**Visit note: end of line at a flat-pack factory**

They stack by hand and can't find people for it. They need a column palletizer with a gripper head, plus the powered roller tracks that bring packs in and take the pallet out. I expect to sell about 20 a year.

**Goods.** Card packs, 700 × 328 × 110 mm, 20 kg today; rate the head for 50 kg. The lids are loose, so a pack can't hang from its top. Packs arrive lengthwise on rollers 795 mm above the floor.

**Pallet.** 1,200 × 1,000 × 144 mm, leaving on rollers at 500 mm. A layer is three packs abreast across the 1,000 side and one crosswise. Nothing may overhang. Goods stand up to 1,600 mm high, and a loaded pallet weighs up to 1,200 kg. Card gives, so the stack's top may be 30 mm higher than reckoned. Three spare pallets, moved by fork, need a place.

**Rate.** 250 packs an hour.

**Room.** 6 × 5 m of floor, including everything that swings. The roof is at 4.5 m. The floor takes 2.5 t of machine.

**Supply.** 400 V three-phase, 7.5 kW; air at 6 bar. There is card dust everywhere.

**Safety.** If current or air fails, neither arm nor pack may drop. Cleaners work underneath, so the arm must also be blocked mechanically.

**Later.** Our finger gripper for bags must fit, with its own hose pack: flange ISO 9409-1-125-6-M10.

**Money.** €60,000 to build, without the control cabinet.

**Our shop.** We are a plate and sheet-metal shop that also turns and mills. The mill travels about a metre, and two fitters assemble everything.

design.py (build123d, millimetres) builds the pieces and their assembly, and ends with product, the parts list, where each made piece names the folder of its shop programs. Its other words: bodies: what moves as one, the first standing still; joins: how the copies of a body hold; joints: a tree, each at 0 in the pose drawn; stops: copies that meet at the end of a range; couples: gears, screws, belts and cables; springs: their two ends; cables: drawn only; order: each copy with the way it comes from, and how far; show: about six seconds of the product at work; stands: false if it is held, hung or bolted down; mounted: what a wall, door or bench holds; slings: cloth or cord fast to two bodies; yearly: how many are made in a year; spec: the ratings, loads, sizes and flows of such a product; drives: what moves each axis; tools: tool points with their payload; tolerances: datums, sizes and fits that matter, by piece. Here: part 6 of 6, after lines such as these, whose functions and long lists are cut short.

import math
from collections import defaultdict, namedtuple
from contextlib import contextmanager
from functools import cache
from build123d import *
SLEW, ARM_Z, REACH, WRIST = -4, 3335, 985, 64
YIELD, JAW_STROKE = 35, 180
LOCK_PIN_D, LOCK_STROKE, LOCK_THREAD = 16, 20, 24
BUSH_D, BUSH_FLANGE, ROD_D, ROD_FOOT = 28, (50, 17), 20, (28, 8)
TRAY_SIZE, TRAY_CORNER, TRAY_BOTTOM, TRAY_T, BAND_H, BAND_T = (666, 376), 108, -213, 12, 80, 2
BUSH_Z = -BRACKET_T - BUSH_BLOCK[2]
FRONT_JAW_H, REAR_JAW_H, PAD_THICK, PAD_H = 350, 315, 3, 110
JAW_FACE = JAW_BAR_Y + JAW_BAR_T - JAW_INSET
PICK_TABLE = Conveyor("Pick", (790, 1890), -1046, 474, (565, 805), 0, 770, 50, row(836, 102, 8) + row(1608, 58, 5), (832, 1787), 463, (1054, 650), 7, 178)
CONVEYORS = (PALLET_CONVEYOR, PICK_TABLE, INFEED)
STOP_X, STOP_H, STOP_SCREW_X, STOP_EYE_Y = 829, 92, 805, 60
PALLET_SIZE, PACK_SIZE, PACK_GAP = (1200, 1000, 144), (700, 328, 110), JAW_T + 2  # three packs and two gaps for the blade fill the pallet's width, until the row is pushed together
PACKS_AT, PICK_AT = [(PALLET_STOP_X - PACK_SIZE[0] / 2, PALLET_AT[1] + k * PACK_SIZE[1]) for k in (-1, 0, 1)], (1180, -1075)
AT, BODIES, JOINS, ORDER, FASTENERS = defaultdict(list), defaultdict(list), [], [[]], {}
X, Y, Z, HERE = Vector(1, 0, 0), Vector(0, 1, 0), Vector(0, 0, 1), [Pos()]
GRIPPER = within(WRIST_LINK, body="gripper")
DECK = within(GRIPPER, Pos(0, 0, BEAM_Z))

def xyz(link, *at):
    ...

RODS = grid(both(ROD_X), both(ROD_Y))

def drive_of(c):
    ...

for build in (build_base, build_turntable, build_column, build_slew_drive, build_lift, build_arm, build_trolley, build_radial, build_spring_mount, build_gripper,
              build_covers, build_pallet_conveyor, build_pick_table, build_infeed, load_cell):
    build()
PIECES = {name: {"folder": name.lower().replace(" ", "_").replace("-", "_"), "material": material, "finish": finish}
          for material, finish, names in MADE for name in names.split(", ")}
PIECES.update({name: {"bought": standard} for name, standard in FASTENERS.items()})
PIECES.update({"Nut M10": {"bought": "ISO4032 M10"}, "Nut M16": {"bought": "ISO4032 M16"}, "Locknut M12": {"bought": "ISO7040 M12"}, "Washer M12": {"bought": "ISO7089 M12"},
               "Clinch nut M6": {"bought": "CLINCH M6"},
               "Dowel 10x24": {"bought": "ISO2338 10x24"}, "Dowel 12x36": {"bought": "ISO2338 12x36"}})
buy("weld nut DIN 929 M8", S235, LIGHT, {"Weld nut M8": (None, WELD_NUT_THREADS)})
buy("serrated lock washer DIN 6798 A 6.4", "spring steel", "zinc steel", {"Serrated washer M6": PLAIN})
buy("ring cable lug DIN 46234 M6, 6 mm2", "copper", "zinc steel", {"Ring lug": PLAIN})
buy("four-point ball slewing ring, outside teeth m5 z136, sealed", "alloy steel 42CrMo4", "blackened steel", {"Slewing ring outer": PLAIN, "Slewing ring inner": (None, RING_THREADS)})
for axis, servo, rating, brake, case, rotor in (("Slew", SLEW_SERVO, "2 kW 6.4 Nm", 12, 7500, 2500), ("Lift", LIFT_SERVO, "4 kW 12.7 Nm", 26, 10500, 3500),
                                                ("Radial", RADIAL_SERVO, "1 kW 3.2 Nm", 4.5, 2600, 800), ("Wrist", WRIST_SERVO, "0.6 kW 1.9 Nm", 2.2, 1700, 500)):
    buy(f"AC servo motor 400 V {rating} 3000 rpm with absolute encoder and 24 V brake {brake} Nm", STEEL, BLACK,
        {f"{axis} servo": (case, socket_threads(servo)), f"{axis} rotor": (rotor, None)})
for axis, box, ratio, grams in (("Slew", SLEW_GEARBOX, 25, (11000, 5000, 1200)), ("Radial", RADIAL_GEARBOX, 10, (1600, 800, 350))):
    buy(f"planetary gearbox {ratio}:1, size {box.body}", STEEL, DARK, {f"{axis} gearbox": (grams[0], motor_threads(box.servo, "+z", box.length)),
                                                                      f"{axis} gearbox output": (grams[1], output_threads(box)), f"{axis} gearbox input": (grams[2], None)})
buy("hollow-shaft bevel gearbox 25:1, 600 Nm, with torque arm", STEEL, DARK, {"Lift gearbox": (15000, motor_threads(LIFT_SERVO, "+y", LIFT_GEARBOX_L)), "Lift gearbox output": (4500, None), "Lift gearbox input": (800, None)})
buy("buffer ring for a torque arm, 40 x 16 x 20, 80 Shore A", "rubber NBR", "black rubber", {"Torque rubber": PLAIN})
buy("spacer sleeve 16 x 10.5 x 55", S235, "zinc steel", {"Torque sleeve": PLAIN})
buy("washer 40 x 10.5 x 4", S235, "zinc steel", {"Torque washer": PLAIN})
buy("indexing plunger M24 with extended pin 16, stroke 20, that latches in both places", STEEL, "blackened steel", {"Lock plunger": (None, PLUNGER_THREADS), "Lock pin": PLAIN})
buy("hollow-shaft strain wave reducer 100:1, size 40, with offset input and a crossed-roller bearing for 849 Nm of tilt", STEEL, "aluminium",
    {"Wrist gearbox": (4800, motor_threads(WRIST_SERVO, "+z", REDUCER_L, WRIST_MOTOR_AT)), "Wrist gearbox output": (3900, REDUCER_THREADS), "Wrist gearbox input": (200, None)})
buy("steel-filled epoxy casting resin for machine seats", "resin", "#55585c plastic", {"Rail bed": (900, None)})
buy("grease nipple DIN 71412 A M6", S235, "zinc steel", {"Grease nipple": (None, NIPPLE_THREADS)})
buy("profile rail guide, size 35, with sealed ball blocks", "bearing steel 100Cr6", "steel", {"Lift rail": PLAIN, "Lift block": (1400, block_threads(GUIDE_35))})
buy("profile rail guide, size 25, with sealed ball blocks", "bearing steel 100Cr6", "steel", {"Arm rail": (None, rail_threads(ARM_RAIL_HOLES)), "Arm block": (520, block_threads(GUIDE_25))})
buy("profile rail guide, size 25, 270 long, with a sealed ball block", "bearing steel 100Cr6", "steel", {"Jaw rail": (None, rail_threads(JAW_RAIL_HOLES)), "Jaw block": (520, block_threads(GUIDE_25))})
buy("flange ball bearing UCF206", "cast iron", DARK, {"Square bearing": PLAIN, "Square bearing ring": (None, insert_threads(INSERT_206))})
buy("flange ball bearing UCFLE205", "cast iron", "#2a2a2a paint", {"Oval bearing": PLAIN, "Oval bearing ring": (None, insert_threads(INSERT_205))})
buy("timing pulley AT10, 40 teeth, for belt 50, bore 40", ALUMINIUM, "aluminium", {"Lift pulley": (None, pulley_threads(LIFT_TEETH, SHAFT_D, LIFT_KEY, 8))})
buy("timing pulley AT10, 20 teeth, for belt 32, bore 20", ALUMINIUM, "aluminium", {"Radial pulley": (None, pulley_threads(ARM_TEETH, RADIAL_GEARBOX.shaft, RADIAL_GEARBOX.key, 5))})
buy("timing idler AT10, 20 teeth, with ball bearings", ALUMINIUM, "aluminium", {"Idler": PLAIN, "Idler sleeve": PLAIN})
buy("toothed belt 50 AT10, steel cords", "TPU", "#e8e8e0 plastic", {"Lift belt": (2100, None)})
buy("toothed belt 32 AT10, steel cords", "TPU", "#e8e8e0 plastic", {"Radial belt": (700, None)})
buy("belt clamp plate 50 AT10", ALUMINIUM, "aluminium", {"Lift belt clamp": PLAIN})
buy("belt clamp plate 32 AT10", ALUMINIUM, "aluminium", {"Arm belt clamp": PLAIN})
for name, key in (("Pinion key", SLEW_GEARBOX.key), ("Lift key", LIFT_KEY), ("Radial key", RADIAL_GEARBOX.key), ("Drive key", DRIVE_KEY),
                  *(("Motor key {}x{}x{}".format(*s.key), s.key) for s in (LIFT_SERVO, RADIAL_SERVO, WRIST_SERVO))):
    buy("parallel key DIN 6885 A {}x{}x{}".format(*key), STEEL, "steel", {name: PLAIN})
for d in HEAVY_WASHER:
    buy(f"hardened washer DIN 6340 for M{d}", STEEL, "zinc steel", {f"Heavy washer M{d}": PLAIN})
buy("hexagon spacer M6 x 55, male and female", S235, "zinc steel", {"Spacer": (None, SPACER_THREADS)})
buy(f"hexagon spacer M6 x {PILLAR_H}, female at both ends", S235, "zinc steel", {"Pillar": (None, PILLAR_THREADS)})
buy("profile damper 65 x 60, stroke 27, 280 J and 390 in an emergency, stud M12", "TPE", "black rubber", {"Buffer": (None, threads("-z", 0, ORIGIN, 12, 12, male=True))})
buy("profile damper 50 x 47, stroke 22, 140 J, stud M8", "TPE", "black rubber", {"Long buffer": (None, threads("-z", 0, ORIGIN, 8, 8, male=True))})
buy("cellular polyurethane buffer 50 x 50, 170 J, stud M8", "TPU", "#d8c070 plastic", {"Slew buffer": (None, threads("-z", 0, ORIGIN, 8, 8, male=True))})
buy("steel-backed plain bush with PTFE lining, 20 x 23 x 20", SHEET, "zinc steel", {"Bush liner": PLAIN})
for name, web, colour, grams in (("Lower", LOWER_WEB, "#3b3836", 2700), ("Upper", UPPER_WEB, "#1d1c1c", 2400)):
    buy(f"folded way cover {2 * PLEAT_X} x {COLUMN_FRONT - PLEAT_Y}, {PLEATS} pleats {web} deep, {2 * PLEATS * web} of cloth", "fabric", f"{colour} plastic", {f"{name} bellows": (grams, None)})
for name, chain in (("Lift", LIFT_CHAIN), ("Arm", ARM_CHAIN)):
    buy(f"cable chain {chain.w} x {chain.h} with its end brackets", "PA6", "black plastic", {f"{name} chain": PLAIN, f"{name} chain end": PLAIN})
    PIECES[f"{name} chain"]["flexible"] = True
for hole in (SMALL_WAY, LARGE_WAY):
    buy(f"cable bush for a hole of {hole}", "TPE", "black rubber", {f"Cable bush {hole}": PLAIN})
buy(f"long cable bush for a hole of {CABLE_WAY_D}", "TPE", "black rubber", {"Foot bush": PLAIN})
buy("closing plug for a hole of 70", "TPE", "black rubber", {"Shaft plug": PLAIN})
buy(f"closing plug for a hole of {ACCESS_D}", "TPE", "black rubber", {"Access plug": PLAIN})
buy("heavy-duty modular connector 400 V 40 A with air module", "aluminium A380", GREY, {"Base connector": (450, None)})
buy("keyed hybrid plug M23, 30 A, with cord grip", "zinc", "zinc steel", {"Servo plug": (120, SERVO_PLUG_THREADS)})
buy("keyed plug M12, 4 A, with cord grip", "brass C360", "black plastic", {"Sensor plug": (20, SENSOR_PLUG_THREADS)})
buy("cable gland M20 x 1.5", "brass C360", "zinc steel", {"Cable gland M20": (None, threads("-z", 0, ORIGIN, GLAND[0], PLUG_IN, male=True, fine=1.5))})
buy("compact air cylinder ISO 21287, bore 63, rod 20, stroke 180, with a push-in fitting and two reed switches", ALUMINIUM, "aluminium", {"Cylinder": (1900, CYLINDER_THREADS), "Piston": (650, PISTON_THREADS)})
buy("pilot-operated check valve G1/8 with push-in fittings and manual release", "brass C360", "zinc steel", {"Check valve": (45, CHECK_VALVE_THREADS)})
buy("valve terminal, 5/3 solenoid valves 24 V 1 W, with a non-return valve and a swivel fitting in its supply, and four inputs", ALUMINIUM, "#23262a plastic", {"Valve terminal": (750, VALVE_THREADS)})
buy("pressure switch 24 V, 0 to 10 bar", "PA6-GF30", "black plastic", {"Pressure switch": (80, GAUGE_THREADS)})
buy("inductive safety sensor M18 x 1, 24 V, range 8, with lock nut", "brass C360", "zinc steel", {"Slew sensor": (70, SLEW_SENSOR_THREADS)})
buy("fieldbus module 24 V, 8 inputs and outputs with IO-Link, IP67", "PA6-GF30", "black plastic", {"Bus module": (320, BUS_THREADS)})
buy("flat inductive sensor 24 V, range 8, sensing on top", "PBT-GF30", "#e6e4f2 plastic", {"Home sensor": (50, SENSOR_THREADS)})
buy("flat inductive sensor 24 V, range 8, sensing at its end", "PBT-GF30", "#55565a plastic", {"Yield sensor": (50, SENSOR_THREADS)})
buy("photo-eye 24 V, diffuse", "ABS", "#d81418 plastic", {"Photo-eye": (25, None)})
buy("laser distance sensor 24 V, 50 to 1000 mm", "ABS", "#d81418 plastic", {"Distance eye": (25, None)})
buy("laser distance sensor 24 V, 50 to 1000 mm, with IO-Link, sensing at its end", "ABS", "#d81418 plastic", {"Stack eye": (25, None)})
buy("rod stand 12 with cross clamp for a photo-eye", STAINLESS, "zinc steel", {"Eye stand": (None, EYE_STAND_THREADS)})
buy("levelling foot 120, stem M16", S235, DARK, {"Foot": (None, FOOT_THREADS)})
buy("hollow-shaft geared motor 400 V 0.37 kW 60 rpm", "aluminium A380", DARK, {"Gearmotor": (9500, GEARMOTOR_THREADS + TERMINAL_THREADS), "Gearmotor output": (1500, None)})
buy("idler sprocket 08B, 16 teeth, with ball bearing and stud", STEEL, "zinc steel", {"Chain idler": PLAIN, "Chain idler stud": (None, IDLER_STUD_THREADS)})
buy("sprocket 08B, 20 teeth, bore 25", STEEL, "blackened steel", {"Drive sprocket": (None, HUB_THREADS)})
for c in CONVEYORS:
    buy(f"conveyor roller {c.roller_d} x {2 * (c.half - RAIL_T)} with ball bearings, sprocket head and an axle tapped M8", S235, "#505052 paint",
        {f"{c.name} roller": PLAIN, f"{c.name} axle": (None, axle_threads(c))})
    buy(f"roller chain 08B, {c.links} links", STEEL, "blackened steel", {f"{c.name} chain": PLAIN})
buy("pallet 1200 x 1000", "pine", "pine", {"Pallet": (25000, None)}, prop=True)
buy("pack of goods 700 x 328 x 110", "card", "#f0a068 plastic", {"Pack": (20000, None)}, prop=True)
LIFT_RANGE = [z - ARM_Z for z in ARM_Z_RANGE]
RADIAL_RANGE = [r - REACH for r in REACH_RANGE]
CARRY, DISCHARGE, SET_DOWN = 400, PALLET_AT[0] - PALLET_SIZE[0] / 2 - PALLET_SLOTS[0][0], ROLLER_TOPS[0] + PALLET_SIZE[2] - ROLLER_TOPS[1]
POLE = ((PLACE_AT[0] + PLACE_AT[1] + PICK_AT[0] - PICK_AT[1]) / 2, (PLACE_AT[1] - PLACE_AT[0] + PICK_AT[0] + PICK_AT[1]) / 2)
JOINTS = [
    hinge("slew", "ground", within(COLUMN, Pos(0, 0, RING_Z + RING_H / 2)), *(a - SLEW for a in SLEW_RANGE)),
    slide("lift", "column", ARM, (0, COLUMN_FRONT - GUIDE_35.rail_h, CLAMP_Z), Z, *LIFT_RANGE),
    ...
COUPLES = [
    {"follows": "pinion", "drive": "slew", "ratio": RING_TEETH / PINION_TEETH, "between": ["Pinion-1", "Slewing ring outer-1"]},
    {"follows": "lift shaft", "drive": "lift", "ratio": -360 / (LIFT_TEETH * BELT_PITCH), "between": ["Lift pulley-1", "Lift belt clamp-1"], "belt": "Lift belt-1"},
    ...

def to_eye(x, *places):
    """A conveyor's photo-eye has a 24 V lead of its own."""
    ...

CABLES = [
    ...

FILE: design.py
    to_eye(10, (0, -440, 215, X), (560, -440, 260, X + Z), (770, -500, 600, Z), (STOP_X - 25, -560, 825, -Y), (STOP_X - 10, -850, 813, -Y), (STOP_X - 10, PICK_TABLE.y + STOP_EYE_Y + 14, 851, -Y)),
]

PICK_LIFT, BLADE_PLAY, SWING_STEPS = -1680, 1, 18
GRIP = PACK_SIZE[1] - 2 * JAW_FACE + PAD_THICK + BLADE_PLAY + 0.2
TOOL_Y = PACK_SIZE[1] / 2 - JAW_FACE


def over_pack(turn):
    """The axes that hold the pack, with the blade toward the row, when it has turned so far about the pole."""
    at = Vector(POLE) + Vector(PICK_AT[0] - POLE[0], PICK_AT[1] + TOOL_Y + BLADE_PLAY - POLE[1]).rotate(Axis.Z, turn)
    slew = math.degrees(math.atan2(at.Y, at.X)) + 90
    return {"slew": round(slew - SLEW, 3), "radial": round(at.length - REACH, 2), "wrist": round(180 + turn - slew - WRIST, 3), "pack.turn": turn}


# One cycle: the gripper takes the pack at the stop, and lays it beside the others with the blade in the gap between them.
SHOW = [
    {"move": {**over_pack(0), "rear jaw": JAW_STROKE, "lift": PICK_LIFT + CARRY, "pick conveyor": -540, "infeed conveyor": -540}, "seconds": 1.7},
    {"move": {"lift": PICK_LIFT}, "seconds": 0.6},
    {"move": {"rear jaw": GRIP}, "seconds": 0.3},
    {"move": {"lift": PICK_LIFT + CARRY, "pack.slide": CARRY}, "seconds": 0.6},
    *[{"move": over_pack(-90 * k / SWING_STEPS), "seconds": 0.08, "steady": True} for k in range(1, SWING_STEPS + 1)],
    {"move": {"lift": PICK_LIFT + SET_DOWN, "pack.slide": SET_DOWN}, "seconds": 0.8},
    {"move": {"rear jaw": JAW_STROKE}, "seconds": 0.3},
    {"move": {"lift": PICK_LIFT + CARRY}, "seconds": 0.7},
    {"move": {"slew": 0, "lift": 0, "radial": 0, "wrist": 0, "rear jaw": 0}, "seconds": 1.7},
]

product = {
    "name": "Four-axis column palletizer with plate gripper and conveyors",
    "yearly": 20,
    "pieces": PIECES,
    "bodies": dict(BODIES),
    "joins": JOINS,
    "joints": JOINTS,
    "couples": COUPLES,
    "stops": [{"joint": "lift", "at": LIFT_RANGE[0], "between": ["Stop lug-1", "Buffer-1"]}, {"joint": "lift", "at": LIFT_RANGE[1], "between": ["Stop lug-1", "Buffer-2"]},
              {"joint": "radial", "at": RADIAL_RANGE[0], "between": ["Long buffer-2", "Arm tie-1"]}, {"joint": "radial", "at": RADIAL_RANGE[1], "between": ["Long buffer-1", "Arm end plate-1"]},
              {"joint": "yield", "at": 0, "between": ["Heavy washer M12-1", "Bush block-1"]}, {"joint": "yield", "at": YIELD, "between": ["Spring rod-1", "Spring bush-1"]},
              *[{"joint": "rear jaw", "at": end, "between": ["Piston-1", "Cylinder-1"]} for end in (0, JAW_STROKE)],
              *[{"joint": "lock pin", "at": end, "between": ["Lock pin-1", "Lock plunger-1"]} for end in (0, LOCK_STROKE)]],
    "springs": [{"copy": f"Spring-{k}", "from": ["gripper", xyz(GRIPPER, *at, TRAY_BOTTOM + TRAY_T)], "to": ["wrist", xyz(GRIPPER, *at, BUSH_Z - BUSH_FLANGE[1])]} for k, at in enumerate(RODS, 1)],

    "slings": [["Lower bellows-1", "column", "arm"], ["Upper bellows-1", "column", "arm"], ["Lift chain-1", "column", "arm"], ["Arm chain-1", "arm", "trolley"]],
    "drives": [{"joint": "slew", "by": ["Slew servo-1", "Slew rotor-1"], "rated": 1150, "peak": 3000, "speed": 90, "brake": True},
               {"joint": "lift", "by": ["Lift servo-1", "Lift rotor-1"], "rated": 4690, "peak": 9000, "speed": 800, "brake": True},
               {"joint": "radial", "by": ["Radial servo-1", "Radial rotor-1"], "rated": 955, "peak": 1800, "speed": 1000, "brake": True},
               {"joint": "wrist", "by": ["Wrist servo-1", "Wrist rotor-1"], "rated": 100, "peak": 200, "speed": 180, "brake": True},
               {"joint": "rear jaw", "by": ["Cylinder-1", "Piston-1"], "rated": 1680, "peak": 1680, "speed": 300},
               *[{"joint": drive_of(c).body, "by": [f"Gearmotor-{k}", f"Gearmotor output-{k}"], "rated": 45, "peak": 90, "speed": 360} for k, c in enumerate(CONVEYORS, 1)]],
    # At 6 bar the jaw presses with 1550 N after the seals' friction. Rubber (0.5 to 0.8) and bare steel (0.3) on card then hold 2.5 to 3.5 times
    # the rated 50 kg; the cabinet's regulator lowers the force for light packs, and bags take the maker's finger gripper.
    "tools": [{"on": "Gripper deck-1", "at": xyz(DECK, 0, TOOL_Y, PAD_H / 2 - FRONT_JAW_H), "payload_kg": 50}],
    "tolerances": {"together": [["Turntable", "Stop dog"]]},  # their dowel holes are reamed through both
    "cables": CABLES,
    "order": ORDER[0],
    "show": SHOW,
    "stands": False,
    # Floor plate and corner feet are anchored. The conveyors' feet and the spare pallet only stand on the floor
    "mounted": ["Floor plate-1", *[f"{name}-{k + 1}" for name in ("Foot", "Corner foot") for k in range(len(AT[name]))], "Pallet-2"],
    "spec": {"grams": 2000000, "volts": 400, "watts": 7500},
}
